We run drawing sessions in a gallery. We need a small wheeled robot that a visitor drives by radio over a large paper sheet while it draws a line by trickling dry black sand.

1. One machine; no repeat is planned.
2. Ready to run, it fits a crate bay 420 mm long, 220 mm wide and 460 mm high. Filled, it weighs at most 1.5 kg.
3. Its top stands at least 350 mm above the floor, so that people see it coming.
4. It does at least 0.15 m/s, turns on the spot and climbs a 1 in 10 ramp.
5. Our sand is sieved to 0.2 to 0.6 mm. A filling draws at least 8 m at top speed, in a line under 10 mm wide, and at most 5% stays behind. We may use heavy mineral sand, so allow for a filling of 0.17 kg.
6. The driven wheels must not run over the line just drawn.
7. The driver starts and stops the sand. It also stops within 1 s if signal or power fails.
8. The driver gets a live picture of the paper 0.5 to 1.5 m ahead. The machine senses a wall 0.5 to 1 m ahead.
9. A hand may lean on the filling opening with 50 N.
10. From the front, fingers are kept off the camera, which stays in view.
11. It runs two hours on a charge. Staff change the battery with one screwdriver.
12. It works indoors and dry, with loose sand about.
13. It answers our three-channel 2.4 GHz transmitter.
14. The price is middling. The maker is a model-making workshop, with no budget for production moulds.

**Design reasoning**

**What the sheet asks of the wheels**

To turn on the spot, a steered front wheel would have to drive as well and swing through 90°. I use instead two driven wheels on one axis and a swivelling caster in front. Three points also stand firmly on uneven paper.

The sand outlet must suit this. If it lies at the middle of the axle, a spin piles a heap instead of drawing. I put it 89 mm ahead. The tyres run between 70 and 82 mm from the centre, so a spin draws a circle just outside them, and a straight line falls between them. In a band of tight turns, about 5 to 26 mm in radius, the outer tyre would touch the fresh line. The tyres would also cross it when a spin follows a straight run, or when the machine drives out of a circle that it has just drawn. So the controller lets neither wheel run backward while sand runs, nor for 0.25 m after the order to shut: 89 + 82 mm, 5 mm for half the line, 33 mm while the gate shuts and the last grains fall (0.17 s), and a fifth more, as without encoders the way is only reckoned from motor voltage and time. That rules out circles on the spot and needs free paper ahead, but the outlet can stay: in the tightest turn still allowed, about one tyre, the line passes √(76² + 89²) − 76 = 41 mm from the centre, between the tyres. A path that loops back over its own line is still crossed; whether that counts is for the gallery to say.

For the ramp I take 1.17 kg empty plus 0.17 kg of sand. The slope asks 1.34 × 9.81 × 0.1 = 1.3 N, and rolling perhaps 0.4 N. At a 31 mm wheel radius that is 26 N mm a wheel, plus some 2 N mm for the axle seal. At the ramp's foot the tail has 11 mm of clearance, and the floor rises toward it by 0.1 × 83 = 8 mm, so 3 mm remain.

**Motors and gears**

A 130-size motor turns at about 6,000 rpm on a mean 5 V. Four spur stages, 3 × 3 × 3.33 × 3.33, give 100:1 and 60 rpm, or π × 62 = 195 mm/s. Each wheel has 70 N mm rated and 230 N mm at the 0.6 A current limit, against 28 needed.

A bought toy gearmotor of about 50:1 would save much bench work, but it halves the torque, to 35 N mm rated against the 28 needed, and its shaft is usually unsealed. I build closed cases, which also let the motor lie behind the wheel. This is the most laborious choice in the machine.

Brass pinions of module 0.5 drive acetal gears. At peak the last mesh carries 0.23 N m / 10 mm = 23 N over 3.7 mm of shared face. With a form factor of 0.35 that is 23 / (3.7 × 0.5 × 0.35) = 36 MPa in the acetal, against a yield near 65. That is for starts and jams; the ramp's 28 N mm gives some 4 MPa, low enough for fatigue. The 4 mm steel axle runs in two bronze bushes, with a felt washer outside. A cross pin drives a brass insert in the printed hub, so no nylon lies in the wheel nut's clamp.

**Letting sand go, and stopping it**

A screw feeder would meter well, but grains would grind in it. Gravity and a nozzle need one moving blade. A 4 mm bore is nearly seven times the largest grain and should pass about 1.8 g/s, an estimate to be tested. The hopper's 107 g of quartz sand then lasts 59 s and draws a little over 11 m. A 6 mm bore would pass roughly three times as much and end the line at about 4 m. At 9 g a metre the ridge should be some 6 mm wide.

The hopper floor slopes at 42°, steeper than a heap of this sand at 33 to 38°. A printed tube leads from its throat through the riser to the nozzle, 22 mm above the floor.

The blade must not rub on the nozzle, where grains would jam it. It swings 1.2 mm below, twice the largest grain. The sand spreads 1.2 / tan 33° = 1.8 mm past the bore, well inside the 14 mm pad, and stops itself. A 9 g servo swings the 30 mm arm through 45° in 0.09 s. It has 0.05 N m rated and pushes only loose sand. A 0.47 F capacitor keeps controller and servo alive for about half a second after a power cut.

**Tray, wood and the leaning hand**

The tray carries both drives, the servo, the switch and the deck. A formed or folded tub would need all those seats added. For one copy I print it in nylon powder, PA12, with 2.5 mm walls. Cases, deck, hopper and camera housing follow the same route.

Ahead of the tray I use wood, which this shop works readily: a 10 mm plywood nose to the caster, a 16 mm pine riser and a plywood shelf for the hopper. The nose climbs at 12°, so the caster's hole is drilled off square to keep its M8 stem plumb. The caster sits 21 mm right of the centre line.

A 50 N hand on the hopper's front rim acts 82 mm from the riser. Two tenons, each 16 × 10 mm, take 50 × 82 / 533 = 7.7 MPa, which plywood, breaking in bending at some 30 MPa, bears easily. Turned forward, the caster then carries 50 × 193 / 263 = 37 N, which puts about 6 N m into the joint of nose and riser. That is some 2 MPa over a 72 × 16 mm glue face, and on the riser's side it is end grain. Four screws back the glue. I want this joint tested before use.

The hand can also tip the machine. With the caster turned outward, the line from left tyre to caster passes 11 mm left of centre at the hopper's middle, but 8 mm right of centre at its front rim. The machine's own weight buys about 12 mm more, which leaves only 4 mm at the front. Full pressure further left lifts the right wheel. A maple foot, glued and screwed under the nose's left front corner, catches this. Its tip hangs 4 mm above the paper, 38 mm left of centre and 234 mm ahead of the axle.

With the caster at its worst, the tip lies 38 mm outside the line from left tyre to caster. The machine then rolls 4 / 38 = 0.105 rad, or 6°, before the foot bears, and the right wheel lifts some 15 mm. A hand on the left rim, 42.5 mm from the hopper's middle and 117 mm up, moves out by 12 mm to 55 mm. The line from left tyre to foot passes (76 − 38 × 150 / 234) × 0.99 = 51 mm from the middle and the weight buys some 13 mm, so 9 mm remain. A foot only 25 mm left of centre would fall about 8 mm short, so the nose's corner reaches 50 mm out. On the right, with the caster turned inward, the line from tyre to caster passes (76 − 67 × 150 / 251) × 0.97 = 35 mm from the middle; with 13 mm for the weight, 5 mm remain.

An old line of sand, some 2 mm high, passes under the foot. Backing squarely over the ramp's top takes 0.1 × 234 × 29 / 263 = 2.6 mm of the 4. Taken askew, the foot may rub there, so its end is rounded.

**What looks ahead**

A maple mast, 18 × 6 mm, rises to 410 mm and carries the camera and an ultrasonic sensor on two small boards. The lens is 152 mm up and leans 9° down, so its axis meets the paper about 0.96 m ahead.

A flat screen would leave the sides open to fingers. I form a clear bowl from PETG sheet over a simple dome. It lies on its side with the crown forward, 149 mm wide over its rim, on two aluminium brackets with soft washers. Its crown is whole. An open port of 15.5 mm would let a slim finger through, and its ring, about 12 mm below the lens axis, would show low in the picture.

**Power and wires**

Six AA cells give 7.2 V × 2 Ah = 14.4 Wh, or 2.9 h at an estimated 5 W. Four would give 1.9 h and too little voltage for the 5 V rail. The pack lies on the deck under the main board. With one screw and its stop removed, it slides out forward. Pack, fuse and switch have plugs of three different kinds. No wire crosses a moving joint; the main board's leads run to tray, deck and mast.

**Building and reaching it**

Each drive is closed, gets its wheel, drops into the tray and takes two screws from below. Then come the switch and the nose with its riser and foot, on two M4 bolts whose nuts sit in pockets. The finished head is glued into the riser. The drop tube goes up from below, then servo and blade, then receiver, deck, main board and battery. Tube and blade come off from below. The shelf never leaves the riser again.

**Against the brief**

- One copy without production moulds: met; the bowl needs only a simple forming dome.
- Crate: met, at 363 × 196 × 410 mm, or about 380 mm long with the caster turned forward, in a bay of 420 × 220 × 460 mm. Top above 350 mm: met.
- Mass: 1.34 kg with the heaviest filling, by estimate, against 1.5 kg; to be weighed.
- Speed: met by calculation, 0.195 m/s on the flat against 0.15 m/s. Spin: met, though the wheel rule allows it only clear of a fresh line. Ramp: the torque is enough by calculation; the grip among loose sand, the 3 mm under the tail and the foot at the ramp's top are to be tested.
- Line of 8 m, its width and the 5% left behind: to be tested. The 0.17 kg filling is allowed for.
- Fresh line: met by calculation under the wheel rule, as the line passes at most 41 mm from the centre and the tyres begin at 70 mm; to be tested with sand, since the 0.25 m is only reckoned. A path that loops back over its own line is still crossed, and the gallery has to say whether that counts.
- Sand: the driver works the gate on the third channel. It shuts about 0.6 s after signal loss, with a half-second wait, and 0.1 s after a power cut; to be tested.
- Picture: to be tested through the bowl. The lens must see at least 8° below its axis to reach 0.5 m, which its data must show; the driver's video receiver and screen are still to be chosen. Wall sensing: to be tested; I expect it to be deaf within 0.3 m.
- Hand of 50 N: the tenons hold by calculation; the glued joints of shelf and nose are to be tested; stability is met by calculation, with 9 mm to spare on the left and 5 mm on the right, but the machine rocks 6° before the foot bears; to be tested, and the gallery must be asked whether such rocking will do.
- Fingers: met; the bowl covers the whole camera from the front and, being clear, leaves it in view. Its top, bottom and back are open.
- Two hours: met by calculation, with 2.9 h at the estimated 5 W; the power drawn is to be tested. Battery change: met, one screw and one plug.
- Loose sand: the gears are closed in, but the motors' rear ends stand out of their cases and felt is only a wiper; to be tested.
- Transmitter: open. The receiver has the three channels at 2.4 GHz, but must be of the transmitter's own radio system, which the gallery has yet to name.
- Price: not costed; parts and bench hours are to be priced before release.

Two more trade-offs remain. The filling gap behind the mast is only 17 mm deep, so staff need a narrow spout. There are no wheel encoders, so a straight line depends on the driver.

No release before 50 N has been pressed all round the rim with the caster turned forward and to either side, and the wheel rule has been tried with sand on the paper, slowly and at full speed.

design.py (build123d, millimetres) builds the pieces and their assembly, and ends with product, the parts list, where each made piece names the folder of its shop programs. Its other words: bodies: what moves as one, the first standing still; joins: how the copies of a body hold; joints: a tree, each at 0 in the pose drawn; holds_by: the pair that keeps a setting, or hand, or load; flexible: thin and springy; stops: copies that meet at the end of a range; couples: gears, screws, belts and cables; rolls: how it runs on the floor; cables: drawn only; order: each copy with the way it comes from, and how far; show: about six seconds of the product at work; along: threaded on before the wire is fixed; prop: only held or worked on; in_place: wound, tied or threaded where it sits; yearly: how many are made in a year; spec: the ratings, loads, sizes and flows of such a product; drives: what moves each axis; tools: tool points with their payload. Part 1 of 3:

FILE: design.py
"""A radio-driven tricycle that draws by trickling black sand."""
from math import acos, cos, degrees, pi, radians, sin, tan

from build123d import *


CUT = Mode.SUBTRACT
SIDES = (1, -1)  # left (+x), right
ORIGIN = [(0, 0)]
DOWN, TO_FRONT, TO_REAR, TO_LEFT = Rot(180, 0, 0), Rot(90, 0, 0), Rot(-90, 0, 0), Rot(0, 90, 0)

# Stance: the caster lifts the front
WHEEL_D = 62
TRAY_RAKE, NOSE_RAKE, BOWL_RAKE, CAMERA_TILT = 6, 12, 7, 9
HEIGHT = 410

# Holes for screws
PILOT_29, CLEAR_29 = 2.3, 3.3
PILOT_22, CLEAR_22 = 1.7, 2.5
CLEAR_M2, CLEAR_M3, CLEAR_M4 = 2.4, 3.4, 4.5
WOOD_PILOT, WOOD_PILOT_22, WOOD_CLEAR, WOOD_HEAD = 2, 1.5, 3.2, 6

# Tray; its origin is the middle of the drive axle
TRAY_WALL, TRAY_BOTTOM = 2.5, -11
FLOOR = TRAY_BOTTOM + TRAY_WALL
BOW = ((90, -96.5, 0, 38, TRAY_BOTTOM), (92, -98.5, 0, 40, 4))  # half width, front, rear, corner radius, height
HULL = ((92, -90, 85, 12, TRAY_BOTTOM), (98, -90, 90, 18, 10))
STEP_Y, LIP_H, LIP_INSET = -56, 1.5, 1.2
WHEEL_SLOT = (67.5, 88.5, 33.5)  # inner x, outer x, half length
BULKHEAD_Y, BULKHEAD_BOSS = -68, (63, 9, 12)  # boss: x, diameter, top
BULKHEAD = ((0, 7), (35, 7), (37, 11), (43, 13), (56, 12), (62, 10))  # its top edge: x, z
PAD_W, PAD_T, PAD_FOOT, PAD_TOP = 56, 7.5, 8, 36  # seat of the riser
TRAP_FLATS, TRAP_L, TRAP_WALL = 7.3, 5.3, 2  # pockets that hold the riser's M4 lock nuts
SWITCH_AT, SWITCH_PITCH, SWITCH_THROW, SWITCH_POST_D = (88, 67, 26), 19, 3, 6

# Gear train, 100:1, in the frame u to the rear, v up, w outward from the cover's joint face
MODULE, SHIFT, BACKLASH, PRESSURE_ANGLE = 0.5, 0.3, 0.05, 20
MOTOR_TEETH, PINION_TEETH, GEAR_TEETH, OUTPUT_TEETH = 10, 12, (30, 36, 40), 40
TRAIN_ANGLE, JOINT_X = 18, 49
GEAR_T, OUTPUT_T, PINION_L, MOTOR_PINION_L, GEAR_GAP, END_FLOAT, TIP_ROOM = 3, 4, 4.4, 5, 0.7, 0.3, 0.6
GEAR_BORE, SPIGOT_D, PIN_D, PIN_L, PIN_W, PINION_BORE, LEAD_IN = 4, 4.08, 2, 16, -1, 2.05, 0.3
PIN_FLOORS = (PIN_W - END_FLOAT, PIN_W + PIN_L + END_FLOAT)  # blind holes trap each pin between cover and case
OUTPUT_W = 1
MIDDLE_W = OUTPUT_W + OUTPUT_T + GEAR_GAP
GEAR_W = (MIDDLE_W, MIDDLE_W + GEAR_T + GEAR_GAP, MIDDLE_W)
PINION_WAY = (1, -1, -1)  # the side of its gear on which each pinion stands
MESHES = list(zip((MOTOR_TEETH, PINION_TEETH, PINION_TEETH, PINION_TEETH), (*GEAR_TEETH, OUTPUT_TEETH)))
CENTRES = [sum(MODULE * (a + b) / 2 for a, b in MESHES[k:]) for k in range(4)]
MOTOR_AT, *PIN_AT = [(c * cos(radians(TRAIN_ANGLE)), c * sin(radians(TRAIN_ANGLE))) for c in CENTRES]
AXLE_AT = (0, 0)

# Gear case
CASE_OUTLINE = ((-14, FLOOR), (72, FLOOR), (72, 29), (30, 29), (20, 26), (-4, 24), (-14, 19))
CASE_WALL, CASE_DEPTH, COVER_T, BULGE_R = 2, 14.3, 2.5, 13.5
CASE_OUT = CASE_DEPTH + CASE_WALL
MOTOR_BOX_U, MOTOR_BOX_W = 34, 34
COVER_SCREWS = ((-8, 17), (33, -4), (67, 24))
CASE_FEET = ((-17.5, 7), (63, 26))  # u, w of the screws from below
THRUST_BOSS_D, PIN_CAP_H, FOOT_D, FOOT_H = 4.4, 1, 8, 15
DIMPLE_AT, DIMPLE_D, DIMPLE_H = (66, 12), 5, 0.6  # u, w of the round recess in its top
MOTOR_D, MOTOR_FLATS, MOTOR_L, MOTOR_BOSS_D, MOTOR_SHAFT_L, MOTOR_HOLES, MOTOR_TAGS = 20, 15, 25, 6.15, 11, 12.4, 14  # 130 size
ARMATURE_D, MOTOR_SEAT = 12.6, 6.2

# Axle and wheel
AXLE_D, AXLE_SEAT_D = 3.96, 4.1
AXLE_START, AXLE_SHOULDER, AXLE_END = -5.5, 30, 37
AXLE_THREAD, AXLE_CHAMFER, RELIEF_D, RELIEF_L = 3, 0.4, 2.3, 1  # M3
BUSH_BORE, BUSH_SEAT, BUSH_D, BUSH_L, FLANGE_D, FLANGE_T = 4, 6, 6.08, 2.7, 8, 0.8
CLIP_GROOVE_D, CLIP_GROOVE_L, CLIP_W = 3.2, 0.65, -BUSH_L - 0.7  # DIN 6799 size 3.2
BUSH_W = CASE_DEPTH + BUSH_L
FELT_BORE, FELT_D, FELT_T = 3.8, 10, 2  # it wipes the axle with its bore, and stands clear of the wheel
HUB_W, TYRE_W, TREAD, TYRE_SEAT, TYRE_BORE = 20.5, 21, 12, 49, 48.4  # the tyre is stretched on
HUB_RIM_D, HUB_FACE_D, HUB_CONE, HUB_BOSS_D, NUT_RECESS_D, RECESS_W = 54, 30, 5, 17, 9.6, 31
# A cross pin drives the hub's brass insert, and the nut (0.3 N m) draws the insert onto the pin: no nylon lies in the clamp
DRIVE_PIN_D, DRIVE_PIN_L, DRIVE_PIN_HOLE, DRIVE_PIN_W, SLOT_W = 1.5, 10, 1.55, 22.25, 1.6
HUB_BORE, HUB_BORE_END, HUB_INSERT_D, HUB_NOSE_D, HUB_INSERT_END, WHEEL_WASHER_T = 11, 28.2, 11.08, 7, 31.2, 0.8
RIBS, GROOVE_W, GROOVE_H = 28, 2, 1.2

# Deck, battery and main board, in the tray's frame
DECK_X, DECK_Y, DECK_TOP, DECK_WALL = 38, (-35, 66), 23, 2
DECK_SCREWS = [(s * 32, y) for s in SIDES for y in (-29, 60)]
POSTS = [(s * x, y) for x, y in ((32, -15), (13, 61)) for s in SIDES]
POST_D, POST_TOP, CARRIER_T, STANDOFF_H = 7, 54, 2.5, 3.5
WIRE_SLOT = (22, -27)
BATTERY, BATTERY_Y, BATTERY_PAD = (44, 51, 29), 29, (36, 40, 3)  # 3 x 2 AA cells
BATTERY_PLAY, STOP_T, STOP_SCREW = 0.4, 3, (0, -28)  # with the stop unscrewed, the pack slides out forward
RECEIVER, RECEIVER_Y = (42, 27, 14), -2
FUSE_Y, FUSE_CLIPS_Z, FUSE_STAND = -18, (4, 19), 5.2
BOARD_T, MAIN_BOARD, MAIN_BOARD_R, MAIN_BOARD_Y = 1.6, (72, 86), 1, 24
MAIN_BOARD_Z = POST_TOP + CARRIER_T + STANDOFF_H
MAIN_HOLES = [(x, y - MAIN_BOARD_Y) for x, y in POSTS]
PLUGS = {"battery": (-21, -37), "fuse": (-9.5, -37), "switch": (2, -37), "receiver": (17, -37), "left motor": (4.4, 37), "right motor": (-4.4, 37),
         "sonar": (21, 27), "camera": (-29, -25), "servo": (-28, -13)}
XT30_PITCH, VH_PITCH, MICRO_FIT_PITCH, XH_PITCH, PH_PITCH, PAD_PITCH = 5, 3.96, 3, 2.5, 2, 3.6  # XT30, JST and Molex plugs, and wire pads

# Nose and riser; the origin is the nose's rear lower edge
NOSE_AT = (0, -103, 25)
NOSE_W, NOSE_T, NOSE_TIP, NOSE_KNEE = 72, 10, (-30, -173), (50, -136)
NOSE_FOOT_AT, NOSE_FOOT_D, NOSE_FOOT_L, NOSE_FOOT_END = (38, -126), 14, 47.9, 6  # its tip hangs 4 mm above the paper, and bears when a hand tips the machine
RISER_T, RISER_H = 16, 40
NOSE_SCREWS_X, BOLT_X, BOLT_Z = (-28, -11, 11, 28), 19, 17
STEM_AT, STEM_D, CASTER_H, CASTER_D, CASTER_W, CASTER_TRAIL, CASTER_TURN = (-21, -251), 8, 54.5, 45, 30, 12, -10  # M8 stem
INSERT_HOLE, INSERT_D, INSERT_L = 10.5, 10.6, 11

# Shelf and hopper; the origin is the hopper's axis on top of the shelf
HEAD_AT = (0, -150, 70)
SHELF_W, SHELF_T, SHELF_FRONT = 70, 10, -9
SHELF_TENON, SHELF_TENON_L, RISER_MORTISE, RISER_MORTISE_R, GLUE_ROOM = (10.5, 26.5), 12, (20.2, 10.1), 2, 0.5  # twin tenons, glued into the riser
NOTCH_Y, NOTCH_R = 18, 8  # between the tenons, for the hopper's throat
MAST_W, MAST_T, MAST_Y, TENON_W, TENON_L, MORTISE = 18, 6, 9, 8, 9.5, (11.2, 6.1)
POCKET_R = 1.5
HOPPER_R, HOPPER_BELLY_R, HOPPER_H, HOPPER_WALL, HOPPER_MOUTH_D, RIM_SLOPE = 42.5, 25, 47, 2.2, 62, 8
STUDS_A_ROW, STUD_PITCH, STUD_W, STUD_H = 26, 6, 2.2, 1.3
FLOOR_SLOPE, RIDGE_SLOPE, RIDGE_FOOT, FREEBOARD = 42, 55, 17, 6  # steeper than a heap of sand (33 to 38 degrees), so that all of it runs out
THROAT, THROAT_D, THROAT_BOSS_D, SUMP_D, SUMP_W, SUMP_H = (0, 26, -2), 6, 15, 70, 32, 12
SLEEVE_H, SLEEVE_FRONT_H, SLEEVE_PLAY, SLEEVE_WALL = 52, 42, 0.3, 1.8  # it ends above the sand, and a bead of silicone closes its top round the mast
HOLLOW_Y, POWDER_HOLES = -7, [(s * 6, -12) for s in SIDES]  # the hollow under the floor
HOPPER_SCREWS = [(s * 20, 15) for s in SIDES]

# Drop tube and gate, in the tray's frame. The tube runs from the throat through the riser to a nozzle under the tray's bow
TUBE_SLOPE, TUBE_D, TUBE_BORE, TUBE_HOLE, ELBOW_R = 45, 9, 6.5, 10, 6
SOCKET, SOCKET_D, SOCKET_BORE, TUBE_FLOAT = (4, 9), 12.6, 9.3, 0.4  # the hopper's socket for the tube: from and to, down from the throat
OUTLET_Y, OUTLET_D, OUTLET_L, NOZZLE_D = -88, 4, 1.5, 7
TUBE_FLANGE, TUBE_FLANGE_T, TUBE_SLOT = (13.5, -7, 14), 2, (-6, 13)  # from the outlet: half width, front, rear; front and rear of the slot in the floor
TUBE_SCREWS = [(s * BOLT_X / 2, 9) for s in SIDES]
GATE_ARM, GATE_ANGLE, GATE_TRAVEL = 30, -75, 45
PIVOT = (-GATE_ARM * cos(radians(GATE_ANGLE)), OUTLET_Y - GATE_ARM * sin(radians(GATE_ANGLE)))
BLADE_GAP, BLADE_PAD_D = 1.2, 14  # twice the largest grain; the sand heaps on the pad and stops itself
BLADE_Z, BLADE_T, BLADE_W, HORN_HOLE, PEG_D = -13.4, 1, 8, 9, 4  # z: under the servo's flange
SERVO, SERVO_FLANGE, SERVO_POCKET, SERVO_SINK, SERVO_SHAFT = (11.8, 22.5, 22.7), (32, 2.5), (12.5, 23.2), 4.2, 5.4  # 9 g size
SERVO_SCREWS, SERVO_SEAT = [(0, s * 13.9) for s in SIDES], FLOOR + 2
NOZZLE_Z = SERVO_SEAT + BLADE_Z + BLADE_GAP - TRAY_BOTTOM

# Bowl; its crown is +z, its top +y
BOWL_AT = (0, -145, 129)
BOWL_R, BOWL_DEPTH, BOWL_SKIRT, BOWL_H, BOWL_WALL = 73, 62, 12, 112, 2.5
BOWL_DRAFT = 3  # of the skirt
BOWL_LIP, LIP_ANGLE = 2, 30  # the rim's flare
SKIRT_R = BOWL_R + BOWL_SKIRT / 2 * tan(radians(BOWL_DRAFT))
BRACKET_W, BRACKET_T, BRACKET_BEND_R, BRACKET_ANGLE = 20, 1.2, 1.2, 48
BRACKET_FOOT, BRACKET_RUN, BRACKET_TIP, BRACKET_PITCH = -68.5, -54, 6, 12
SOFT_WASHER_T, SQUEEZED_T = 1.5, 1.25
CLINCH_HOLE = 4.2  # for an M3 self-clinching nut
BRACKET_R = SKIRT_R - BOWL_WALL - SQUEEZED_T

# Camera; the origin is its rear lower edge
CAMERA_AT = (0, -144.5, 113)
CAMERA_W, CAMERA_D, CAMERA_H, CAMERA_WALL, CAMERA_CORNER = 43, 25, 64, 2, 5
LENS_Z, BARREL_D, BARREL_L, BARREL_BORE, RING_BORE, RING_T, RING_CHAMFER, MIC_AT = 45, 19, 10, 15, 15, 1.5, 0.5, (13, 46)
SEAM_Y, SEAM_W, HATCH_Z, VENT, VENT_Z, TUNING_AT = -8, 0.8, 40, (9, 2.5), 30, (-5, 14)  # seams, slot and hole in its side
PLATE_W, PLATE_FOOT, PLATE_ARCH, PLATE_TOP, PLATE_T = 38, 20, 5, 58, 0.8
BACK_SCREWS = [(s * 16.5, z) for s in SIDES for z in (5, CAMERA_H - 5)]
BACK_SEAT = SEAM_Y + CAMERA_WALL  # of those screws' heads
MODULE_SCREWS, MODULE_Y, CAMERA_LEAD = [(s * 13, LENS_Z - 10) for s in SIDES], -15, (13, 42)
CAMERA_SCREWS_Z = (137, 160)  # above the floor

# Boards on the mast; the origin is their middle
MAST_BOARD, MAST_BOARD_R, MAST_BOARD_X, MAST_BOARD_Z, BOARD_SPACERS = (31, 34), 3, 11, 198, (2, 5)
MAST_HOLES = [(-MAST_BOARD_X, s * 13.5) for s in SIDES]
LINK_AT, LINK_PITCH = (13, 1), 2.54
LINK_PINS = [(LINK_AT[0], LINK_AT[1] + (1.5 - k) * LINK_PITCH) for k in range(4)]
HORN_AT, HOLDER_D, HOLDER_L, EAR_T, TRANSDUCER_D, TRANSDUCER_L = (-8, 0), 18, 11, 1.5, 12.6, 9.5
TRANSDUCER_PADS, ECHO_PLUG = (5, 14), (8.6, 1)

TRAY = Location((0, 0, WHEEL_D / 2), (-TRAY_RAKE, 0, 0))
DRIVE = {s: TRAY * Location(Plane((s * JOINT_X, 0, 0), x_dir=(0, 1, 0), z_dir=(s, 0, 0))) for s in SIDES}
NOSE = Location(NOSE_AT, (-NOSE_RAKE, 0, 0))
HEAD = Location(HEAD_AT)
TUBE = TRAY * Location((0, OUTLET_Y, TRAY_BOTTOM))
TUBE_AXIS = HEAD * Location(THROAT, (90 - TUBE_SLOPE, 0, 0))  # its z points up the tube
SERVO_PLACE = TRAY * Location((*PIVOT, SERVO_SEAT), (0, 0, 90)) * Location((0, SERVO_SHAFT))
GATE = TRAY * Location((*PIVOT, SERVO_SEAT + BLADE_Z), (0, 0, GATE_ANGLE))
BOWL = Location(BOWL_AT, (90 - BOWL_RAKE, 0, 0))
CAMERA = Location(CAMERA_AT, (CAMERA_TILT, 0, 0))
CASTER = Location((*STEM_AT, 0), (0, 0, CASTER_TURN))
CASTER_AXLE = CASTER * Location((0, CASTER_TRAIL, CASTER_D / 2))
MAIN = TRAY * Location((0, MAIN_BOARD_Y, MAIN_BOARD_Z))
MAST_FACE = HEAD_AT[1] + MAST_Y - MAST_T / 2
ECHO = Location((MAST_BOARD_X, MAST_FACE - BOARD_SPACERS[0], MAST_BOARD_Z), (90, 0, 0))
SONAR = ECHO * Location((0, 0, BOARD_T + BOARD_SPACERS[1]))


def spot(frame, *point):
    return list((frame * Location(point)).position)


def way(frame, *direction):
    return list(Vector(spot(frame, *direction)) - frame.position)


def nose_y(y, z):
    """Where the plumb line at y crosses the nose, z above its underside."""
    return (y - NOSE_AT[1] - z * sin(radians(NOSE_RAKE))) / cos(radians(NOSE_RAKE))


def riser_y(z, depth):
    """The y of the riser's back (depth 0) or front at the height z."""
    return NOSE_AT[1] + (z - NOSE_AT[2]) * tan(radians(NOSE_RAKE)) - depth / cos(radians(NOSE_RAKE))


SHELF_MID = HEAD_AT[2] - SHELF_T / 2
SHELF_REAR = riser_y(SHELF_MID, RISER_T) - HEAD_AT[1]
SHELF_END = SHELF_REAR + SHELF_TENON_L
MORTISES = [(s * sum(SHELF_TENON) / 2, -SHELF_T / 2) for s in SIDES]
BRACKET_Y = BOWL_AT[1] + (SHELF_MID - BOWL_AT[2]) * tan(radians(BOWL_RAKE)) + BOWL_SKIRT / 2 / cos(radians(BOWL_RAKE))
BRACKET_SCREWS_Y = [BRACKET_Y + s * BRACKET_PITCH / 2 for s in SIDES]
BOWL_SCREWS = [Location((0, 0, -BOWL_SKIRT / 2), (0, 0, s * BRACKET_ANGLE)) * Rot(90, 0, 0) for s in SIDES]
TUBE_RUN = 80  # down the tube's axis, far enough to pass riser and tray


def block(x0, x1, y0, y1, z0, z1, mode=Mode.ADD):
    with Locations(((x0 + x1) / 2, (y0 + y1) / 2, (z0 + z1) / 2)):
        Box(abs(x1 - x0), abs(y1 - y0), abs(z1 - z0), mode=mode)


def rods(points, d, start, end, mode=Mode.ADD, along="z"):
    """Cylinders along an axis; the points give the other two coordinates, in the order x, y, z."""
    k, turn = {"x": (0, (0, 90, 0)), "y": (1, (90, 0, 0)), "z": (2, (0, 0, 0))}[along]
    with Locations(*[(*p[:k], (start + end) / 2, *p[k:]) for p in points]):
        Cylinder(d / 2, abs(end - start), rotation=turn, mode=mode)


def plan(half, front, rear, radius, z):
    with BuildSketch(Plane.XY.offset(z)) as outline:
        with Locations((0, (front + rear) / 2)):
            RectangleRounded(2 * half, rear - front, radius)
    return outline.sketch


def profile(points, plane=Plane.XZ):
    with BuildSketch(plane) as outline:
        Polygon(*points, align=None)
    return outline.sketch


def turned(points):
    with BuildPart() as piece:
        revolve(profile(points), Axis.Z)
    return piece.part


def drilled(d, depth, countersink=0):
    """A drilled hole from z = 0 down, with its point."""
    mouth = [(countersink / 2, 2), (countersink / 2, 0), (d / 2, (d - countersink) / 2)] if countersink else [(d / 2, 2)]
    return turned([(0, 2), *mouth, (d / 2, -depth), (0, -depth - 0.3 * d)])


# ---------------------------------------------------------------- tray
def inside(rows, bottom, top):
    """The plans of a tub's inner wall at two heights."""
    low, high = rows
    for z in (bottom, top):
        half, front, rear, radius = (a + (b - a) * (z - low[4]) / (high[4] - low[4]) for a, b in zip(low[:4], high[:4]))
        yield plan(half - TRAY_WALL, front + TRAY_WALL, rear - TRAY_WALL, radius - TRAY_WALL, z)


def nut_trap():
    """The room of a nut that is dropped in from above."""
    with BuildPart() as room:
        with BuildSketch(Plane.XZ):
            RegularPolygon(TRAP_FLATS / 2, 6, major_radius=False, rotation=30)
            Rectangle(TRAP_FLATS, TRAP_FLATS, align=(Align.CENTER, Align.MIN))
        extrude(amount=-TRAP_L)
    return room.part


def make_tray():
    half, front, rear, radius, rim = HULL[1]
    with BuildPart() as hull:
        loft([plan(*row) for row in HULL])
        fillet(hull.edges().group_by(Axis.Z)[0], 2)
        extrude(plan(half - LIP_INSET, front, rear - LIP_INSET, radius - LIP_INSET, rim), LIP_H)
        split(bisect_by=Plane.XZ.offset(-STEP_Y), keep=Keep.BOTTOM)
    with BuildPart() as hold:
        low, high = inside(HULL, FLOOR, rim)
        loft([low, high])
        extrude(high, 2 * LIP_H)
        split(bisect_by=Plane.XZ.offset(-STEP_Y - TRAY_WALL), keep=Keep.BOTTOM)
    with BuildPart() as tray:
        loft([plan(*row) for row in BOW])
        fillet(tray.edges().group_by(Axis.Z)[0], 2)
        add(hull.part)
        add(hold.part, mode=CUT)
        loft(list(inside(BOW, FLOOR, rim + 2 * LIP_H)), mode=CUT)
        boss_x, boss_d, boss_top = BULKHEAD_BOSS
        for s in SIDES:
            edge = [(0, FLOOR), (BULKHEAD[-1][0], FLOOR), *BULKHEAD[::-1]]
            extrude(profile([(s * x, z) for x, z in edge], Plane.XZ.offset(-BULKHEAD_Y)), TRAY_WALL / 2, both=True)
            rods([(s * boss_x, BULKHEAD_Y)], boss_d, FLOOR, boss_top)
            block(s * boss_x, s * (BOW[0][0] - 2), BULKHEAD_Y - 1, BULKHEAD_Y + 1, FLOOR, 0)
            rods([(s * boss_x, BULKHEAD_Y)], boss_d - 4, 2, boss_top, CUT)
            strut = [(BOW[0][1] + 1, FLOOR), (BULKHEAD_Y, FLOOR), (BULKHEAD_Y, BULKHEAD[0][1]), (BOW[0][1] + 1, -3)]
            extrude(profile(strut, Plane.YZ.offset(s * (BULKHEAD[1][0] - 1))), 1, both=True)
            gusset = [(BOW[0][1] + 1, FLOOR), (BULKHEAD_Y, FLOOR), (BULKHEAD_Y, BULKHEAD[0][1]), (BOW[0][1] + 1, 16)]
            extrude(profile(gusset, Plane.YZ.offset(s * BOLT_X / 2)), TRAY_WALL / 2, both=True)
            block(s * WHEEL_SLOT[0], s * WHEEL_SLOT[1], -WHEEL_SLOT[2], WHEEL_SLOT[2], TRAY_BOTTOM, FLOOR, CUT)
            block(s * (JOINT_X - COVER_T - 0.4), s * WHEEL_SLOT[0], -11, 11, TRAY_BOTTOM, FLOOR, CUT)
            rods([(s * (JOINT_X + w), u) for u, w in CASE_FEET], CLEAR_29, TRAY_BOTTOM, FLOOR, CUT)
        rods(DECK_SCREWS, CLEAR_29, TRAY_BOTTOM, FLOOR, CUT)
        x, y, top = SWITCH_AT
        posts = [(x, y + s * SWITCH_PITCH / 2) for s in SIDES]
        rods(posts, SWITCH_POST_D, FLOOR, top)
        for _, post_y in posts:
            extrude(profile([(x, FLOOR), (HULL[0][0] - 1.5, FLOOR), (half - 2, rim), (x, rim)], Plane.XZ.offset(-post_y)), 1, both=True)
        block(x - 1, x + 1, posts[1][1], posts[0][1], FLOOR, rim)
        rods(posts, PILOT_22, top - 8, top, CUT)
        with Locations(TRAY.inverse() * NOSE):
            block(-PAD_W / 2, PAD_W / 2, 0, PAD_T, PAD_FOOT, PAD_TOP)
            with Locations(*[(s * BOLT_X, PAD_T, BOLT_Z) for s in SIDES]):
                reach = TRAP_FLATS / 2 + TRAP_WALL
                block(-reach, reach, 0, TRAP_L + TRAP_WALL, PAD_FOOT - BOLT_Z, reach)
                add(nut_trap(), mode=CUT)
                rods(ORIGIN, CLEAR_M4, -PAD_T - 1, TRAP_L + TRAP_WALL, CUT, "y")
        with Locations(TRAY.inverse() * TUBE):
            rods(TUBE_SCREWS, 6.5, TRAY_WALL, 10)
            rods(TUBE_SCREWS, PILOT_22, 0, 8.5, CUT)
            block(-TUBE_HOLE / 2 - 0.2, TUBE_HOLE / 2 + 0.2, *TUBE_SLOT, 0, 7, CUT)
        with Locations(TRAY.inverse() * TUBE_AXIS):
            rods(ORIGIN, TUBE_HOLE, -TUBE_RUN, 0, CUT)
        with Locations(TRAY.inverse() * SERVO_PLACE):
            (width, length), depth = SERVO_POCKET, TRAY_BOTTOM - SERVO_SEAT
            block(-width / 2, width / 2, -SERVO_FLANGE[0] / 2 - 1, SERVO_FLANGE[0] / 2 + 1, FLOOR - SERVO_SEAT, 0)
            block(-width / 2, width / 2, -length / 2, length / 2, depth, 0, CUT)
            rods(SERVO_SCREWS, PILOT_22, depth, 0, CUT)
    return tray.part


def make_deck():
    width, length, _ = BATTERY
    with BuildPart() as deck:
        extrude(plan(DECK_X, *DECK_Y, 3, FLOOR), DECK_TOP - FLOOR)
        chamfer(deck.edges().group_by(Axis.Z)[-1], 0.8)
        extrude(plan(DECK_X - DECK_WALL, DECK_Y[0] + DECK_WALL, DECK_Y[1] - DECK_WALL, 1, FLOOR), DECK_TOP - DECK_WALL - FLOOR, mode=CUT)
        rods(DECK_SCREWS, 9, FLOOR, DECK_TOP - DECK_WALL)
        rods(DECK_SCREWS, PILOT_29, FLOOR, FLOOR + FOOT_H, CUT)
        kerb = (width / 2 + BATTERY_PLAY, BATTERY_Y - length / 2 - BATTERY_PLAY, BATTERY_Y + length / 2 + BATTERY_PLAY)
        extrude(plan(kerb[0] + 1.5, kerb[1] - 1.5, kerb[2] + 1.5, 2, DECK_TOP), 2)
        extrude(plan(*kerb, 0.5, DECK_TOP), 2, mode=CUT)
        block(-kerb[0], kerb[0], kerb[1] - 2, kerb[1] + 1, DECK_TOP, DECK_TOP + 2, CUT)
        rods([STOP_SCREW], 6, DECK_TOP - 8, DECK_TOP - 1)
        rods([STOP_SCREW], PILOT_22, DECK_TOP - 8, DECK_TOP, CUT)
        rods(POSTS, POST_D, DECK_TOP, POST_TOP)
        rods(POSTS, PILOT_29, POST_TOP - 11, POST_TOP, CUT)
        with BuildSketch(Plane.XY.offset(DECK_TOP)):
            with Locations(WIRE_SLOT):
                RectangleRounded(9, 7, 2)
        extrude(amount=-DECK_WALL, mode=CUT)
        clips = [(FUSE_Y, z) for z in FUSE_CLIPS_Z]
        rods(clips, 5.5, DECK_X - 7.5, DECK_X - DECK_WALL, along="x")
        rods(clips, PILOT_22, DECK_X - 7.5, DECK_X, CUT, "x")
    return deck.part


def make_board_carrier():
    (front_x, front_y), (rear_x, rear_y) = POSTS[0], POSTS[2]
    with BuildPart() as carrier:
        extrude(plan(front_x + 5, front_y - 6, front_y + 12, 4, 0), CARRIER_T)
        extrude(plan(rear_x + 4, front_y, rear_y + 4, 4, 0), CARRIER_T)
        block(-front_x, front_x, front_y - 6, front_y - 4.5, 0, CARRIER_T + 2)
        rods(POSTS, POST_D - 0.5, CARRIER_T, CARRIER_T + STANDOFF_H)
        rods(POSTS, CLEAR_29, 0, CARRIER_T + STANDOFF_H, CUT)
    return carrier.part


def make_battery_stop():
    half, face = BATTERY[0] / 2 - 3, BATTERY_Y - BATTERY[1] / 2 - BATTERY_PLAY
    with BuildPart() as stop:
        extrude(plan(half, face - 5, face, 1, 0), STOP_T)
        extrude(plan(5, STOP_SCREW[1] - 5, face - 2, 2, 0), STOP_T)
        rods([STOP_SCREW], CLEAR_22, 0, STOP_T, CUT)
    return stop.part


def make_battery_pad():
    width, length, thick = BATTERY_PAD
    with BuildPart() as pad:
        extrude(plan(width / 2, -length / 2, length / 2, 3, 0), thick)
    return pad.part


def bare_board(size, radius, holes, hole_d):
    with BuildPart() as board:
        extrude(plan(size[0] / 2, -size[1] / 2, size[1] / 2, radius, 0), BOARD_T)
        rods(holes, hole_d, 0, BOARD_T, CUT)
    return board.part


def make_main_board():
    return bare_board(MAIN_BOARD, MAIN_BOARD_R, MAIN_HOLES, 3.2)


def make_sonar_board():
    with BuildPart() as board:
        add(bare_board(MAST_BOARD, MAST_BOARD_R, MAST_HOLES, 2.2))
        rods(LINK_PINS, 1, 0, BOARD_T, CUT)
    return board.part


def make_echo_board():
    return make_sonar_board()


# ---------------------------------------------------------------- wheel drives
def tip_d(teeth, shift):
    return MODULE * (teeth + 2 + 2 * shift)


def gear_outline(teeth, shift):
    """Involute teeth, the first on +x."""
    alpha, pitch = radians(PRESSURE_ANGLE), MODULE * teeth / 2
    base, tip = pitch * cos(alpha), tip_d(teeth, shift) / 2
    root = tip - 2.25 * MODULE
    foot = max(base, root)

    def flank(r, side, k=0):
        roll = acos(min(base / r, 1))
        half = (pi / 2 + 2 * shift * tan(alpha) - BACKLASH / MODULE) / teeth + tan(alpha) - alpha - tan(roll) + roll
        return r * cos(2 * pi * k / teeth + side * half), r * sin(2 * pi * k / teeth + side * half)

    with BuildLine() as tooth:
        for side in SIDES:
            ThreePointArc(*[flank(r, side) for r in (foot, (foot + tip) / 2, tip)])
            if root < foot:
                Line(flank(root, side), flank(foot, side))
        RadiusArc(flank(tip, -1), flank(tip, 1), -tip)
        RadiusArc(flank(root, 1), flank(root, -1, 1), -root)
    return Face(Wire([edge.rotate(Axis.Z, k * 360 / teeth) for k in range(teeth) for edge in tooth.edges()]))


def gear(teeth, shift, width, bore):
    with BuildPart() as wheel:
        extrude(gear_outline(teeth, shift), width, dir=(0, 0, 1))
        add(drilled(bore, width, bore + 2 * LEAD_IN).moved(DOWN), mode=CUT)
    return wheel.part


def make_motor_pinion():
    return gear(MOTOR_TEETH, SHIFT, MOTOR_PINION_L, PIN_D)


def make_stage_pinion():
    with BuildPart() as pinion:
        extrude(gear_outline(PINION_TEETH, SHIFT), PINION_L, dir=(0, 0, 1))
        rods(ORIGIN, SPIGOT_D, -GEAR_T, 0)  # knurled
        chamfer(pinion.edges().group_by(Axis.Z)[0], LEAD_IN)
        rods(ORIGIN, PINION_BORE, -GEAR_T, PINION_L, CUT)
    return pinion.part


def make_first_gear():
    return gear(GEAR_TEETH[0], -SHIFT, GEAR_T, GEAR_BORE)


def make_second_gear():
    return gear(GEAR_TEETH[1], -SHIFT, GEAR_T, GEAR_BORE)


def make_third_gear():
    return gear(GEAR_TEETH[2], -SHIFT, GEAR_T, GEAR_BORE)


def make_output_gear():
    return gear(OUTPUT_TEETH, -SHIFT, OUTPUT_T, GEAR_BORE)


def stage_ends(k):
    """The w of the two ends of a compound gear."""
    return GEAR_W[k] - PINION_L * (PINION_WAY[k] < 0), GEAR_W[k] + GEAR_T + PINION_L * (PINION_WAY[k] > 0)


def case_outline(inset=0):
    with BuildSketch() as outline:
        Polygon(*CASE_OUTLINE, align=None)
        fillet([v for v in outline.vertices() if v.Y > 0], 4)
        if inset:
            offset(amount=-inset)
        Circle(BULGE_R - inset)
    return outline.sketch


def motor_outline(grow=0):
    with BuildSketch() as outline:
        Circle(MOTOR_D / 2 + grow)
        Rectangle(MOTOR_FLATS + 2 * grow, 2 * MOTOR_D, mode=Mode.INTERSECT)
    return outline.sketch


MOTOR_SCREWS = [(MOTOR_AT[0], MOTOR_AT[1] + s * MOTOR_HOLES / 2) for s in SIDES]


def make_left_gear_case():
    rear, top = CASE_OUTLINE[2]
    with BuildPart() as case:
        extrude(case_outline(), CASE_OUT, dir=(0, 0, 1))
        with BuildSketch(Plane.XY.offset(CASE_OUT)):
            add(case_outline())
            split(bisect_by=Plane.YZ.offset(MOTOR_BOX_U))
        extrude(amount=MOTOR_BOX_W - CASE_OUT)
        extrude(case_outline(CASE_WALL), CASE_DEPTH, dir=(0, 0, 1), mode=CUT)
        rods([PIN_AT[2]], tip_d(GEAR_TEETH[2], -SHIFT) + 2 * TIP_ROOM, 0, CASE_DEPTH, CUT)
        block(MOTOR_BOX_U + CASE_WALL, rear - CASE_WALL - 1, FLOOR, top - CASE_WALL - 1, CASE_OUT, MOTOR_BOX_W - CASE_WALL, CUT)
        rods(PIN_AT, THRUST_BOSS_D + 1, CASE_OUT, CASE_OUT + PIN_CAP_H)
        extrude(motor_outline(0.4).moved(Location((*MOTOR_AT, CASE_OUT))), MOTOR_BOX_W, dir=(0, 0, 1), mode=CUT)
        for k, at in enumerate(PIN_AT):
            rods([at], THRUST_BOSS_D, stage_ends(k)[1] + END_FLOAT, CASE_DEPTH)
        rods(COVER_SCREWS, 6, 0, CASE_DEPTH)
        rods(ORIGIN, FELT_D + 3.5, CASE_OUT, BUSH_W + FLANGE_T + FELT_T)
        rods(CASE_FEET, FOOT_D, FLOOR, FLOOR + FOOT_H, along="y")
        u, w = CASE_FEET[0]
        block(u, CASE_OUTLINE[0][0] + 1, FLOOR, FLOOR + FOOT_H, w - 3, w + 3)
        u, w = CASE_FEET[1]
        block(u - 1, u + 1, FLOOR, FLOOR + FOOT_H, CASE_OUT, MOTOR_BOX_W)
        rods(CASE_FEET, PILOT_29, FLOOR, FLOOR + FOOT_H, CUT, "y")
        rods(ORIGIN, FELT_D + 0.5, BUSH_W, HUB_W, CUT)
        rods(ORIGIN, BUSH_SEAT, CASE_DEPTH, BUSH_W, CUT)
        with Locations(*PIN_AT):
            add(drilled(PIN_D, PIN_FLOORS[1]).moved(DOWN), mode=CUT)
        rods([MOTOR_AT], MOTOR_SEAT, CASE_DEPTH, CASE_OUT, CUT)
        rods(MOTOR_SCREWS, CLEAR_M2, CASE_DEPTH, CASE_OUT, CUT)
        rods(COVER_SCREWS, PILOT_22, 0, 9, CUT)
        rods([DIMPLE_AT], DIMPLE_D, top - DIMPLE_H, top, CUT, "y")
    return case.part


def make_left_gear_cover():
    with BuildPart() as cover:
        extrude(case_outline(), COVER_T, dir=(0, 0, -1))
        for k, at in enumerate(PIN_AT):
            rods([at], THRUST_BOSS_D, 0, stage_ends(k)[0] - END_FLOAT)
        rods(ORIGIN, BUSH_SEAT, -COVER_T, 0, CUT)
        rods(PIN_AT, THRUST_BOSS_D + 1, -COVER_T - PIN_CAP_H, -COVER_T)
        with Locations(*[(*at, CASE_DEPTH) for at in PIN_AT]):
            add(drilled(PINION_BORE, CASE_DEPTH - PIN_FLOORS[0]), mode=CUT)
        rods(COVER_SCREWS, CLEAR_22, -COVER_T, 0, CUT)
    return cover.part


def mirrored(part, plane):
    with BuildPart() as other:
        add(part.mirror(plane))
    return other.part


def make_right_gear_case():
    return mirrored(make_left_gear_case(), Plane.XZ)


def make_right_gear_cover():
    return mirrored(make_left_gear_cover(), Plane.XZ)


def make_bush():
    with BuildPart() as bush:
        rods(ORIGIN, BUSH_D, -BUSH_L, 0)  # knurled
        chamfer(bush.edges().group_by(Axis.Z)[0], LEAD_IN)
        rods(ORIGIN, FLANGE_D, 0, FLANGE_T)
        add(drilled(BUSH_BORE, BUSH_L + FLANGE_T, BUSH_BORE + 2 * LEAD_IN).moved(Pos(Z=-BUSH_L) * DOWN), mode=CUT)
    return bush.part


def make_axle():
    with BuildPart() as axle:
        rods(ORIGIN, AXLE_D, AXLE_START, AXLE_SHOULDER)
        chamfer(axle.edges().group_by(Axis.Z)[-1], LEAD_IN)
        rods(ORIGIN, RELIEF_D, AXLE_SHOULDER, AXLE_SHOULDER + RELIEF_L)
        rods(ORIGIN, AXLE_THREAD, AXLE_SHOULDER + RELIEF_L, AXLE_END)
        ends = axle.edges().filter_by(GeomType.CIRCLE).group_by(Axis.Z)
        chamfer(ends[0] + ends[-1], AXLE_CHAMFER)
        rods(ORIGIN, AXLE_SEAT_D, OUTPUT_W, OUTPUT_W + OUTPUT_T)  # knurled
        add(ring(CLIP_GROOVE_D, 2 * AXLE_D, CLIP_GROOVE_L).moved(Location((0, 0, CLIP_W))), mode=CUT)
        rods([(0, DRIVE_PIN_W)], DRIVE_PIN_HOLE, -AXLE_D, AXLE_D, CUT, "y")
    return axle.part


def ring(bore, outside, length):
    with BuildPart() as piece:
        rods(ORIGIN, outside, 0, length)
        rods(ORIGIN, bore, 0, length, CUT)
    return piece.part


def make_felt_washer():
    return ring(FELT_BORE, FELT_D, FELT_T)


def make_wheel_hub():
    seat, edge = TYRE_SEAT / 2, TYRE_W + TREAD
    face = edge + HUB_CONE
    with BuildPart() as hub:
        revolve(profile([(0, HUB_W), (HUB_BOSS_D / 2, HUB_W), (HUB_BOSS_D / 2, face - 2), (HUB_FACE_D / 2 - 0.5, face - 2), (seat - 2, edge),
                         (seat - 2, TYRE_W), (seat - 0.6, TYRE_W), (seat, TYRE_W + 0.6), (seat, edge), (HUB_RIM_D / 2, edge), (HUB_RIM_D / 2, edge + 1),
                         (HUB_FACE_D / 2, face), (0, face)]), Axis.Z)
        with PolarLocations(0, 3):
            block(-seat + 1, seat - 1, -0.8, 0.8, TYRE_W + 1, edge + 0.5)
        rods(ORIGIN, NUT_RECESS_D, RECESS_W, face, CUT)
        rods(ORIGIN, HUB_NOSE_D + 0.4, HUB_W, RECESS_W, CUT)
        add(drilled(HUB_BORE, HUB_BORE_END - HUB_W, HUB_BORE + 2 * LEAD_IN).moved(Pos(Z=HUB_W) * DOWN), mode=CUT)
    return hub.part


def hub_insert_outline():
    """Diameter and w, from its nose. The cone seats on the floor that the drill leaves in the hub."""
    return [(HUB_NOSE_D - 2 * LEAD_IN, HUB_INSERT_END), (HUB_NOSE_D, HUB_INSERT_END - LEAD_IN), (HUB_NOSE_D, HUB_BORE_END + 0.3 * (HUB_BORE - HUB_NOSE_D)),
            (HUB_INSERT_D, HUB_BORE_END + 0.3 * (HUB_BORE - HUB_INSERT_D)), (HUB_INSERT_D, HUB_W)]


SLOT_CENTRE = DRIVE_PIN_W - (SLOT_W - DRIVE_PIN_D) / 2  # the pin lies in the slot's round bottom


def make_hub_insert():  # knurled
    with BuildPart() as insert:
        revolve(profile([(0, HUB_INSERT_END), *[(d / 2, w) for d, w in hub_insert_outline()], (0, HUB_W)]), Axis.Z)
        add(drilled(BUSH_BORE, HUB_INSERT_END - HUB_W, BUSH_BORE + 2 * LEAD_IN).moved(Pos(Z=HUB_W) * DOWN), mode=CUT)
        with BuildSketch(Plane.XZ):
            with Locations((0, HUB_W)):
                SlotCenterToCenter(2 * (SLOT_CENTRE - HUB_W), SLOT_W, rotation=90)
        extrude(amount=HUB_INSERT_D, both=True, mode=CUT)
    return insert.part


def make_tyre():
    with BuildPart() as tyre:
        with BuildSketch():
            Circle(WHEEL_D / 2)
            with PolarLocations(WHEEL_D / 2, RIBS):
                Polygon((-GROOVE_H, -GROOVE_W / 4), (GROOVE_H, -GROOVE_W * 3 / 4), (GROOVE_H, GROOVE_W * 3 / 4), (-GROOVE_H, GROOVE_W / 4), align=None, mode=CUT)
            Circle(TYRE_BORE / 2, mode=CUT)
        extrude(amount=TREAD)
    return tyre.part


# ---------------------------------------------------------------- wooden pieces
NOSE_OUTLINE = ((NOSE_W / 2, 0), (-NOSE_W / 2, 0), NOSE_TIP, NOSE_KNEE)
INSERT_PLACE = Location((STEM_AT[0], nose_y(STEM_AT[1], NOSE_T), NOSE_T), (NOSE_RAKE, 0, 0))
NOSE_SCREWS = [Location((x, -RISER_T / 2, 0), (180, 0, 0)) for x in NOSE_SCREWS_X]
FOOT_SCREW = Location((*NOSE_FOOT_AT, NOSE_T))
PILOT_DEPTH = {"riser": 21, "bracket": 9}


def make_nose():
    with BuildPart() as nose:
        extrude(profile(NOSE_OUTLINE, Plane.XY), NOSE_T, dir=(0, 0, 1))
        add(drilled(INSERT_HOLE, 2 * NOSE_T).moved(INSERT_PLACE), mode=CUT)
        for place in (*NOSE_SCREWS, FOOT_SCREW):
            add(drilled(WOOD_CLEAR, NOSE_T, WOOD_HEAD).moved(place), mode=CUT)
    return nose.part


def make_nose_foot():
    with BuildPart() as foot:
        rods(ORIGIN, NOSE_FOOT_D, -NOSE_FOOT_L, 0)
        fillet(foot.edges().group_by(Axis.Z)[0], NOSE_FOOT_END)
        add(drilled(WOOD_PILOT, PILOT_DEPTH["riser"]), mode=CUT)
    return foot.part


def make_riser():
    with BuildPart() as riser:
        block(-NOSE_W / 2, NOSE_W / 2, -RISER_T, 0, NOSE_T, NOSE_T + RISER_H)
        rods([(s * BOLT_X, BOLT_Z) for s in SIDES], CLEAR_M4, -RISER_T, 0, CUT, "y")
        for place in NOSE_SCREWS:
            add(drilled(WOOD_PILOT, PILOT_DEPTH["riser"]).moved(place * Pos(Z=-NOSE_T)), mode=CUT)
        with Locations(NOSE.inverse() * TUBE_AXIS):
            rods(ORIGIN, TUBE_HOLE, -TUBE_RUN, 0, CUT)
        with BuildSketch(Plane(NOSE.inverse() * HEAD * Pos(Y=SHELF_END + GLUE_ROOM) * TO_FRONT)):
            with Locations(*MORTISES):
                RectangleRounded(*RISER_MORTISE, RISER_MORTISE_R)
        extrude(amount=RISER_T, mode=CUT)
    return riser.part


SHELF_PILOTS = [Location((s * SHELF_W / 2, y - HEAD_AT[1], -SHELF_T / 2), (0, s * 90, 0)) for s in SIDES for y in BRACKET_SCREWS_Y]


def make_shelf():
    bevel = SHELF_T / 2 * tan(radians(NOSE_RAKE))
    with BuildPart() as shelf:
        side = [(SHELF_FRONT, 0), (SHELF_FRONT, -SHELF_T), (SHELF_REAR - bevel, -SHELF_T), (SHELF_REAR + bevel, 0)]
        extrude(profile(side, Plane.YZ), SHELF_W / 2, both=True)
        block(-SHELF_TENON[1], SHELF_TENON[1], NOTCH_Y, SHELF_END, -SHELF_T, 0)
        with BuildSketch():
            with Locations((0, MAST_Y)):
                RectangleRounded(*MORTISE, POCKET_R)
            with Locations((0, NOTCH_Y)):
                RectangleRounded(2 * SHELF_TENON[0], SHELF_END, NOTCH_R, align=(Align.CENTER, Align.MIN))
            with Locations(*HOPPER_SCREWS):
                Circle(WOOD_CLEAR / 2)
        extrude(amount=-SHELF_T, mode=CUT)
        for place in SHELF_PILOTS:
            add(drilled(WOOD_PILOT_22, PILOT_DEPTH["bracket"]).moved(place), mode=CUT)
    return shelf.part


MAST_L = HEIGHT - HEAD_AT[2]
MAST_DRILLED = [(z - HEAD_AT[2], WOOD_CLEAR) for z in CAMERA_SCREWS_Z] + [(MAST_BOARD_Z + y - HEAD_AT[2], CLEAR_M2) for _, y in MAST_HOLES]


def make_mast():
    with BuildPart() as mast:
        block(-MAST_W / 2, MAST_W / 2, -MAST_T / 2, MAST_T / 2, 0, MAST_L)
        block(-TENON_W / 2, TENON_W / 2, -MAST_T / 2, MAST_T / 2, -TENON_L, 0)
        for z, d in MAST_DRILLED:
            rods([(0, z)], d, -MAST_T, MAST_T, CUT, "y")
    return mast.part


def make_caster_insert():
    with BuildPart() as insert:
        rods(ORIGIN, INSERT_D, 0, INSERT_L)  # knurled
        chamfer(insert.edges().group_by(Axis.Z)[-1], LEAD_IN)
        rods(ORIGIN, STEM_D, 0, INSERT_L, CUT)  # M8
    return insert.part


# ---------------------------------------------------------------- sand feed
def under_rim(depth):
    return Plane(Location((0, 0, HOPPER_H - depth), (RIM_SLOPE, 0, 0)))


def pot(inset):
    """The hopper's round body under its sloping rim, smaller all round by inset."""
    with BuildPart() as body:
        rods(ORIGIN, 2 * (HOPPER_R - inset), inset, 2 * HOPPER_H)
        fillet(body.edges().group_by(Axis.Z)[0], HOPPER_BELLY_R - inset)
        split(bisect_by=under_rim(inset), keep=Keep.BOTTOM)
    return body.part


def sleeve(grow=0):
    """The mast's sleeve, lower under the camera, and the ridge in front of it that sheds the sand to both sides."""
    wall = SLEEVE_PLAY + SLEEVE_WALL + grow
    half, front, eaves = MAST_W / 2 + wall, MAST_Y - MAST_T / 2, MAST_W / 2 + wall - 0.3
    with BuildPart() as body:
        extrude(plan(half, front - wall, front + MAST_T + wall, wall, 0), SLEEVE_H)
        block(-half, half, front - wall, front + 0.5, SLEEVE_FRONT_H, SLEEVE_H, CUT)
        gable = [(eaves, RIDGE_FOOT), (0, RIDGE_FOOT + eaves * tan(radians(RIDGE_SLOPE))), (-eaves, RIDGE_FOOT), (-eaves, RIDGE_FOOT - 4), (eaves, RIDGE_FOOT - 4)]
        extrude(profile(gable, Plane.XZ.offset(-front)), HOPPER_R / 2 + front, dir=(0, -1, 0))
    return body.part


def above_floor(drop=0):
    reach, throat = 2 * HOPPER_R, THROAT_D / 2
    cone = turned([(0, 0), (throat, 0), (reach, (reach - throat) * tan(radians(FLOOR_SLOPE))), (reach, 2 * HOPPER_H), (0, 2 * HOPPER_H)])
    return cone.moved(Location(THROAT) * Pos(Z=-drop))


def sand_room(gap=0):
    with BuildPart() as room:
        add(pot(HOPPER_WALL + gap))
        rods(ORIGIN, SUMP_D - 2 * gap, THROAT[2] - 1, HOPPER_BELLY_R)
        add(above_floor(), mode=Mode.INTERSECT)
    return room.part


def hopper_mouth():
    with BuildPart() as room:
        rods(ORIGIN, HOPPER_MOUTH_D, 0, 2 * HOPPER_H)
        split(bisect_by=under_rim(FREEBOARD - 0.2))
    return room.part


def under_floor():
    with BuildPart() as hollow:
        add(pot(HOPPER_WALL))
        add(above_floor(3), mode=CUT)
        split(bisect_by=Plane.XZ.offset(-HOLLOW_Y))
        split(bisect_by=under_rim(FREEBOARD + HOPPER_WALL), keep=Keep.BOTTOM)
        rods(POWDER_HOLES, 5, 0, 2 * HOPPER_WALL)
    return hollow.part


def studs():
    """The places of the studs: staggered rows over the belly and up the wall."""
    for row in range(-3, 5):
        run = (row + 0.5) * STUD_PITCH
        bend = max(-run, 0) / HOPPER_BELLY_R
        r, z = HOPPER_R - HOPPER_BELLY_R * (1 - cos(bend)), HOPPER_BELLY_R * (1 - sin(bend)) + max(run, 0)
        for k in range(STUDS_A_ROW):
            place = Rot(0, 0, (k + 0.25 + row % 2 / 2) * 360 / STUDS_A_ROW) * Pos(r, 0, z) * Rot(0, 90 + degrees(bend), 0)
            x, y, _ = place.position
            by_the_bowl = row == -3 and abs(x) < 25
            if z < HOPPER_H + y * tan(radians(RIM_SLOPE)) - STUD_W / 2 - 0.3 and (row >= 0 or y < 0) and not by_the_bowl:
                yield place


def make_hopper():
    (start, end), bore, axis = SOCKET, SOCKET_BORE / 2, HEAD.inverse() * TUBE_AXIS
    with BuildPart() as stud:
        loft([profile([(d, d), (-d, d), (-d, -d), (d, -d)], Plane.XY.offset(z)) for d, z in ((STUD_W / 2, -0.4), (0.45, STUD_H))], ruled=True)
    with BuildPart() as foot:
        rods(ORIGIN, SUMP_D + 2 * HOPPER_WALL, 0, SUMP_H)
        block(-SUMP_W / 2, SUMP_W / 2, MAST_Y, HOPPER_R, 0, SUMP_H, Mode.INTERSECT)
        rods(HOPPER_SCREWS, 9, 0, SUMP_H)
        rods([THROAT[:2]], THROAT_BOSS_D, THROAT[2] - 3, 0)
        with Locations(axis):
            rods(ORIGIN, SOCKET_D, -end, 0)
    with BuildPart() as hopper:
        add(pot(0))
        add(foot.part)
        add(sand_room(), mode=CUT)
        add(hopper_mouth(), mode=CUT)
        add(sleeve())
        add(under_floor(), mode=CUT)
        passage = [(0, 4), (TUBE_BORE / 2, 4), (TUBE_BORE / 2, -start), (bore, -start), (bore, 0.6 - end), (bore + 0.6, -end), (0, -end)]
        add(turned(passage).moved(axis), mode=CUT)
        block(-MAST_W / 2 - SLEEVE_PLAY, MAST_W / 2 + SLEEVE_PLAY, MAST_Y - MAST_T / 2 - SLEEVE_PLAY, MAST_Y + MAST_T / 2 + SLEEVE_PLAY, 0, SLEEVE_H, CUT)
        rods(HOPPER_SCREWS, PILOT_29, 0, 10, CUT)
        with Locations(*studs()):
            add(stud.part)
    return hopper.part


def make_sand():
    with BuildPart() as sand:
        add(sand_room(0.1))
        add(sleeve(0.1), mode=CUT)
        split(bisect_by=under_rim(FREEBOARD), keep=Keep.BOTTOM)
    return sand.part


def make_gate_blade():
    with BuildPart() as blade:
        with BuildSketch():
            with Locations((GATE_ARM / 2, 0)):
                SlotCenterToCenter(GATE_ARM, BLADE_W)
            with Locations((GATE_ARM, 0)):
                Circle(BLADE_PAD_D / 2)
            with Locations((0, 0), (HORN_HOLE, 0)):
                Circle(2.2 / 2, mode=CUT)
        extrude(amount=BLADE_T)
    return blade.part


def pipe(d):
    """From the underside of the tube's flange round the elbow and up to the hopper's socket."""
    _, y, z = top = spot(TUBE.inverse() * TUBE_AXIS, 0, 0, -SOCKET[0] - TUBE_FLOAT)
    with BuildPart() as body:
        with BuildLine():
            FilletPolyline((0, 0, -TUBE_FLANGE_T), (0, 0, z + y * tan(radians(TUBE_SLOPE - TRAY_RAKE))), tuple(top), radius=ELBOW_R)
        with BuildSketch(Plane.XY.offset(-TUBE_FLANGE_T)):
            Circle(d / 2)
        sweep()
    return body.part

def make_drop_tube():
    peg = spot(TUBE.inverse() * GATE, GATE_ARM, (BLADE_PAD_D + PEG_D) / 2 + 0.02, 0)[:2]
    with BuildPart() as tube:
        add(pipe(TUBE_D))
        chamfer(tube.faces().filter_by(GeomType.PLANE).sort_by(Axis.Z)[-1].edges(), LEAD_IN)
        extrude(plan(*TUBE_FLANGE, 4, 0), -TUBE_FLANGE_T)
        add(pipe(TUBE_BORE), mode=CUT)
        revolve(profile([(TUBE_BORE / 2, -TUBE_FLANGE_T), (OUTLET_D / 2, NOZZLE_Z + OUTLET_L), (OUTLET_D / 2, NOZZLE_Z), (NOZZLE_D / 2, NOZZLE_Z),
                         (TUBE_HOLE / 2, -TUBE_FLANGE_T)]), Axis.Z)
        rods([peg], PEG_D, NOZZLE_Z - BLADE_GAP - 2 * BLADE_T, -TUBE_FLANGE_T)  # stops the blade when shut
        rods(TUBE_SCREWS, CLEAR_22, -TUBE_FLANGE_T, 0, CUT)
    return tube.part


# ---------------------------------------------------------------- bowl
def dome(inset, skirt=BOWL_SKIRT):
    radius, depth, lip = BOWL_R - inset, BOWL_DEPTH - inset, BOWL_SKIRT - BOWL_LIP + inset * tan(radians(LIP_ANGLE + BOWL_DRAFT) / 2)
    knee = radius + lip * tan(radians(BOWL_DRAFT))
    with BuildPart() as body:
        with BuildSketch(Plane.XZ):
            with BuildLine():
                add(Edge.make_ellipse(radius, depth, start_angle=0, end_angle=90))
                Polyline((0, depth), (0, -skirt), (knee + (skirt - lip) * tan(radians(LIP_ANGLE)), -skirt), (knee, -lip), (radius, 0))
            make_face()
        revolve(axis=Axis.Z)
    return body.part


def make_bowl():
    with BuildPart() as bowl:
        add(dome(0))
        add(dome(BOWL_WALL), mode=CUT)
        Box(3 * BOWL_R, BOWL_H, 3 * BOWL_R, mode=Mode.INTERSECT)
        with Locations(*BOWL_SCREWS):
            rods(ORIGIN, CLEAR_M3, BRACKET_R, SKIRT_R + 1, CUT)
    return bowl.part


def bracket_path():
    """The corners of the bracket's middle line, from its foot on the shelf to its tip in the bowl."""
    x, a, r = SHELF_W / 2 + BRACKET_T / 2, radians(BRACKET_ANGLE), BRACKET_R - BRACKET_T / 2
    screw = Vector(r * sin(a), -r * cos(a))
    along = Vector(cos(a), sin(a))
    return [Vector(x, BRACKET_FOOT), Vector(x, BRACKET_RUN), screw + along * ((BRACKET_RUN - screw.Y) / sin(a)), screw + along * BRACKET_TIP]


BRACKET_HOLES = [spot(BOWL.inverse(), 0, y, SHELF_MID)[1:] for y in BRACKET_SCREWS_Y]


def make_left_bowl_bracket():
    with BuildPart() as bracket:
        with BuildSketch(Plane.XY.offset(-BOWL_SKIRT / 2)):
            with BuildLine():
                FilletPolyline(*bracket_path(), radius=BRACKET_BEND_R + BRACKET_T / 2)
            trace(line_width=BRACKET_T)
        extrude(amount=BRACKET_W / 2, both=True)
        rods(BRACKET_HOLES, CLEAR_22, SHELF_W / 2, SHELF_W / 2 + BRACKET_T, CUT, "x")
        with Locations(BOWL_SCREWS[0]):
            rods(ORIGIN, CLINCH_HOLE, BRACKET_R - BRACKET_T, BRACKET_R, CUT)
    return bracket.part


def make_right_bowl_bracket():
    return mirrored(make_left_bowl_bracket(), Plane.YZ)


# ---------------------------------------------------------------- camera and sonar
def camera_outline(y, inset=0):
    with BuildSketch(Plane.XZ.offset(-y)) as outline:
        with Locations((0, CAMERA_H / 2)):
            RectangleRounded(CAMERA_W - 2 * inset, CAMERA_H - 2 * inset, CAMERA_CORNER - inset)
    return outline.sketch


def camera_vent():
    """The slot in the camera's side, which lies on the seam."""
    with BuildSketch(Plane.YZ.offset(CAMERA_W / 2)) as slot:
        with Locations((SEAM_Y, VENT_Z)):
            SlotOverall(*VENT, rotation=90)
    return slot.sketch


def make_camera_case():
    front, back, side = -CAMERA_D, SEAM_Y, CAMERA_W / 2
    with BuildPart() as case:
        extrude(camera_outline(back), back - front)
        fillet(case.edges().group_by(Axis.Y)[0], 2)
        chamfer(case.edges().group_by(Axis.Y)[-1], SEAM_W / 2)
        extrude(camera_outline(back, CAMERA_WALL), back - front - CAMERA_WALL, mode=CUT)
        rods([(0, LENS_Z)], BARREL_D, front - BARREL_L, front, along="y")
        rods([(0, LENS_Z)], BARREL_BORE, front - BARREL_L, back, CUT, "y")
        rods(BACK_SCREWS, 7, front + CAMERA_WALL, back, along="y")
        rods(BACK_SCREWS, PILOT_22, back - 9, back, CUT, "y")
        rods(MODULE_SCREWS, 5, front + CAMERA_WALL, MODULE_Y - BOARD_T, along="y")
        rods(MODULE_SCREWS, PILOT_22, front + CAMERA_WALL, MODULE_Y, CUT, "y")
        rods([MIC_AT], 2, front, front + CAMERA_WALL, CUT, "y")
        extrude(camera_vent(), -CAMERA_WALL, mode=CUT)
        block(side - SEAM_W / 2, side, front + 2, back, HATCH_Z - SEAM_W / 2, HATCH_Z + SEAM_W / 2, CUT)
    return case.part
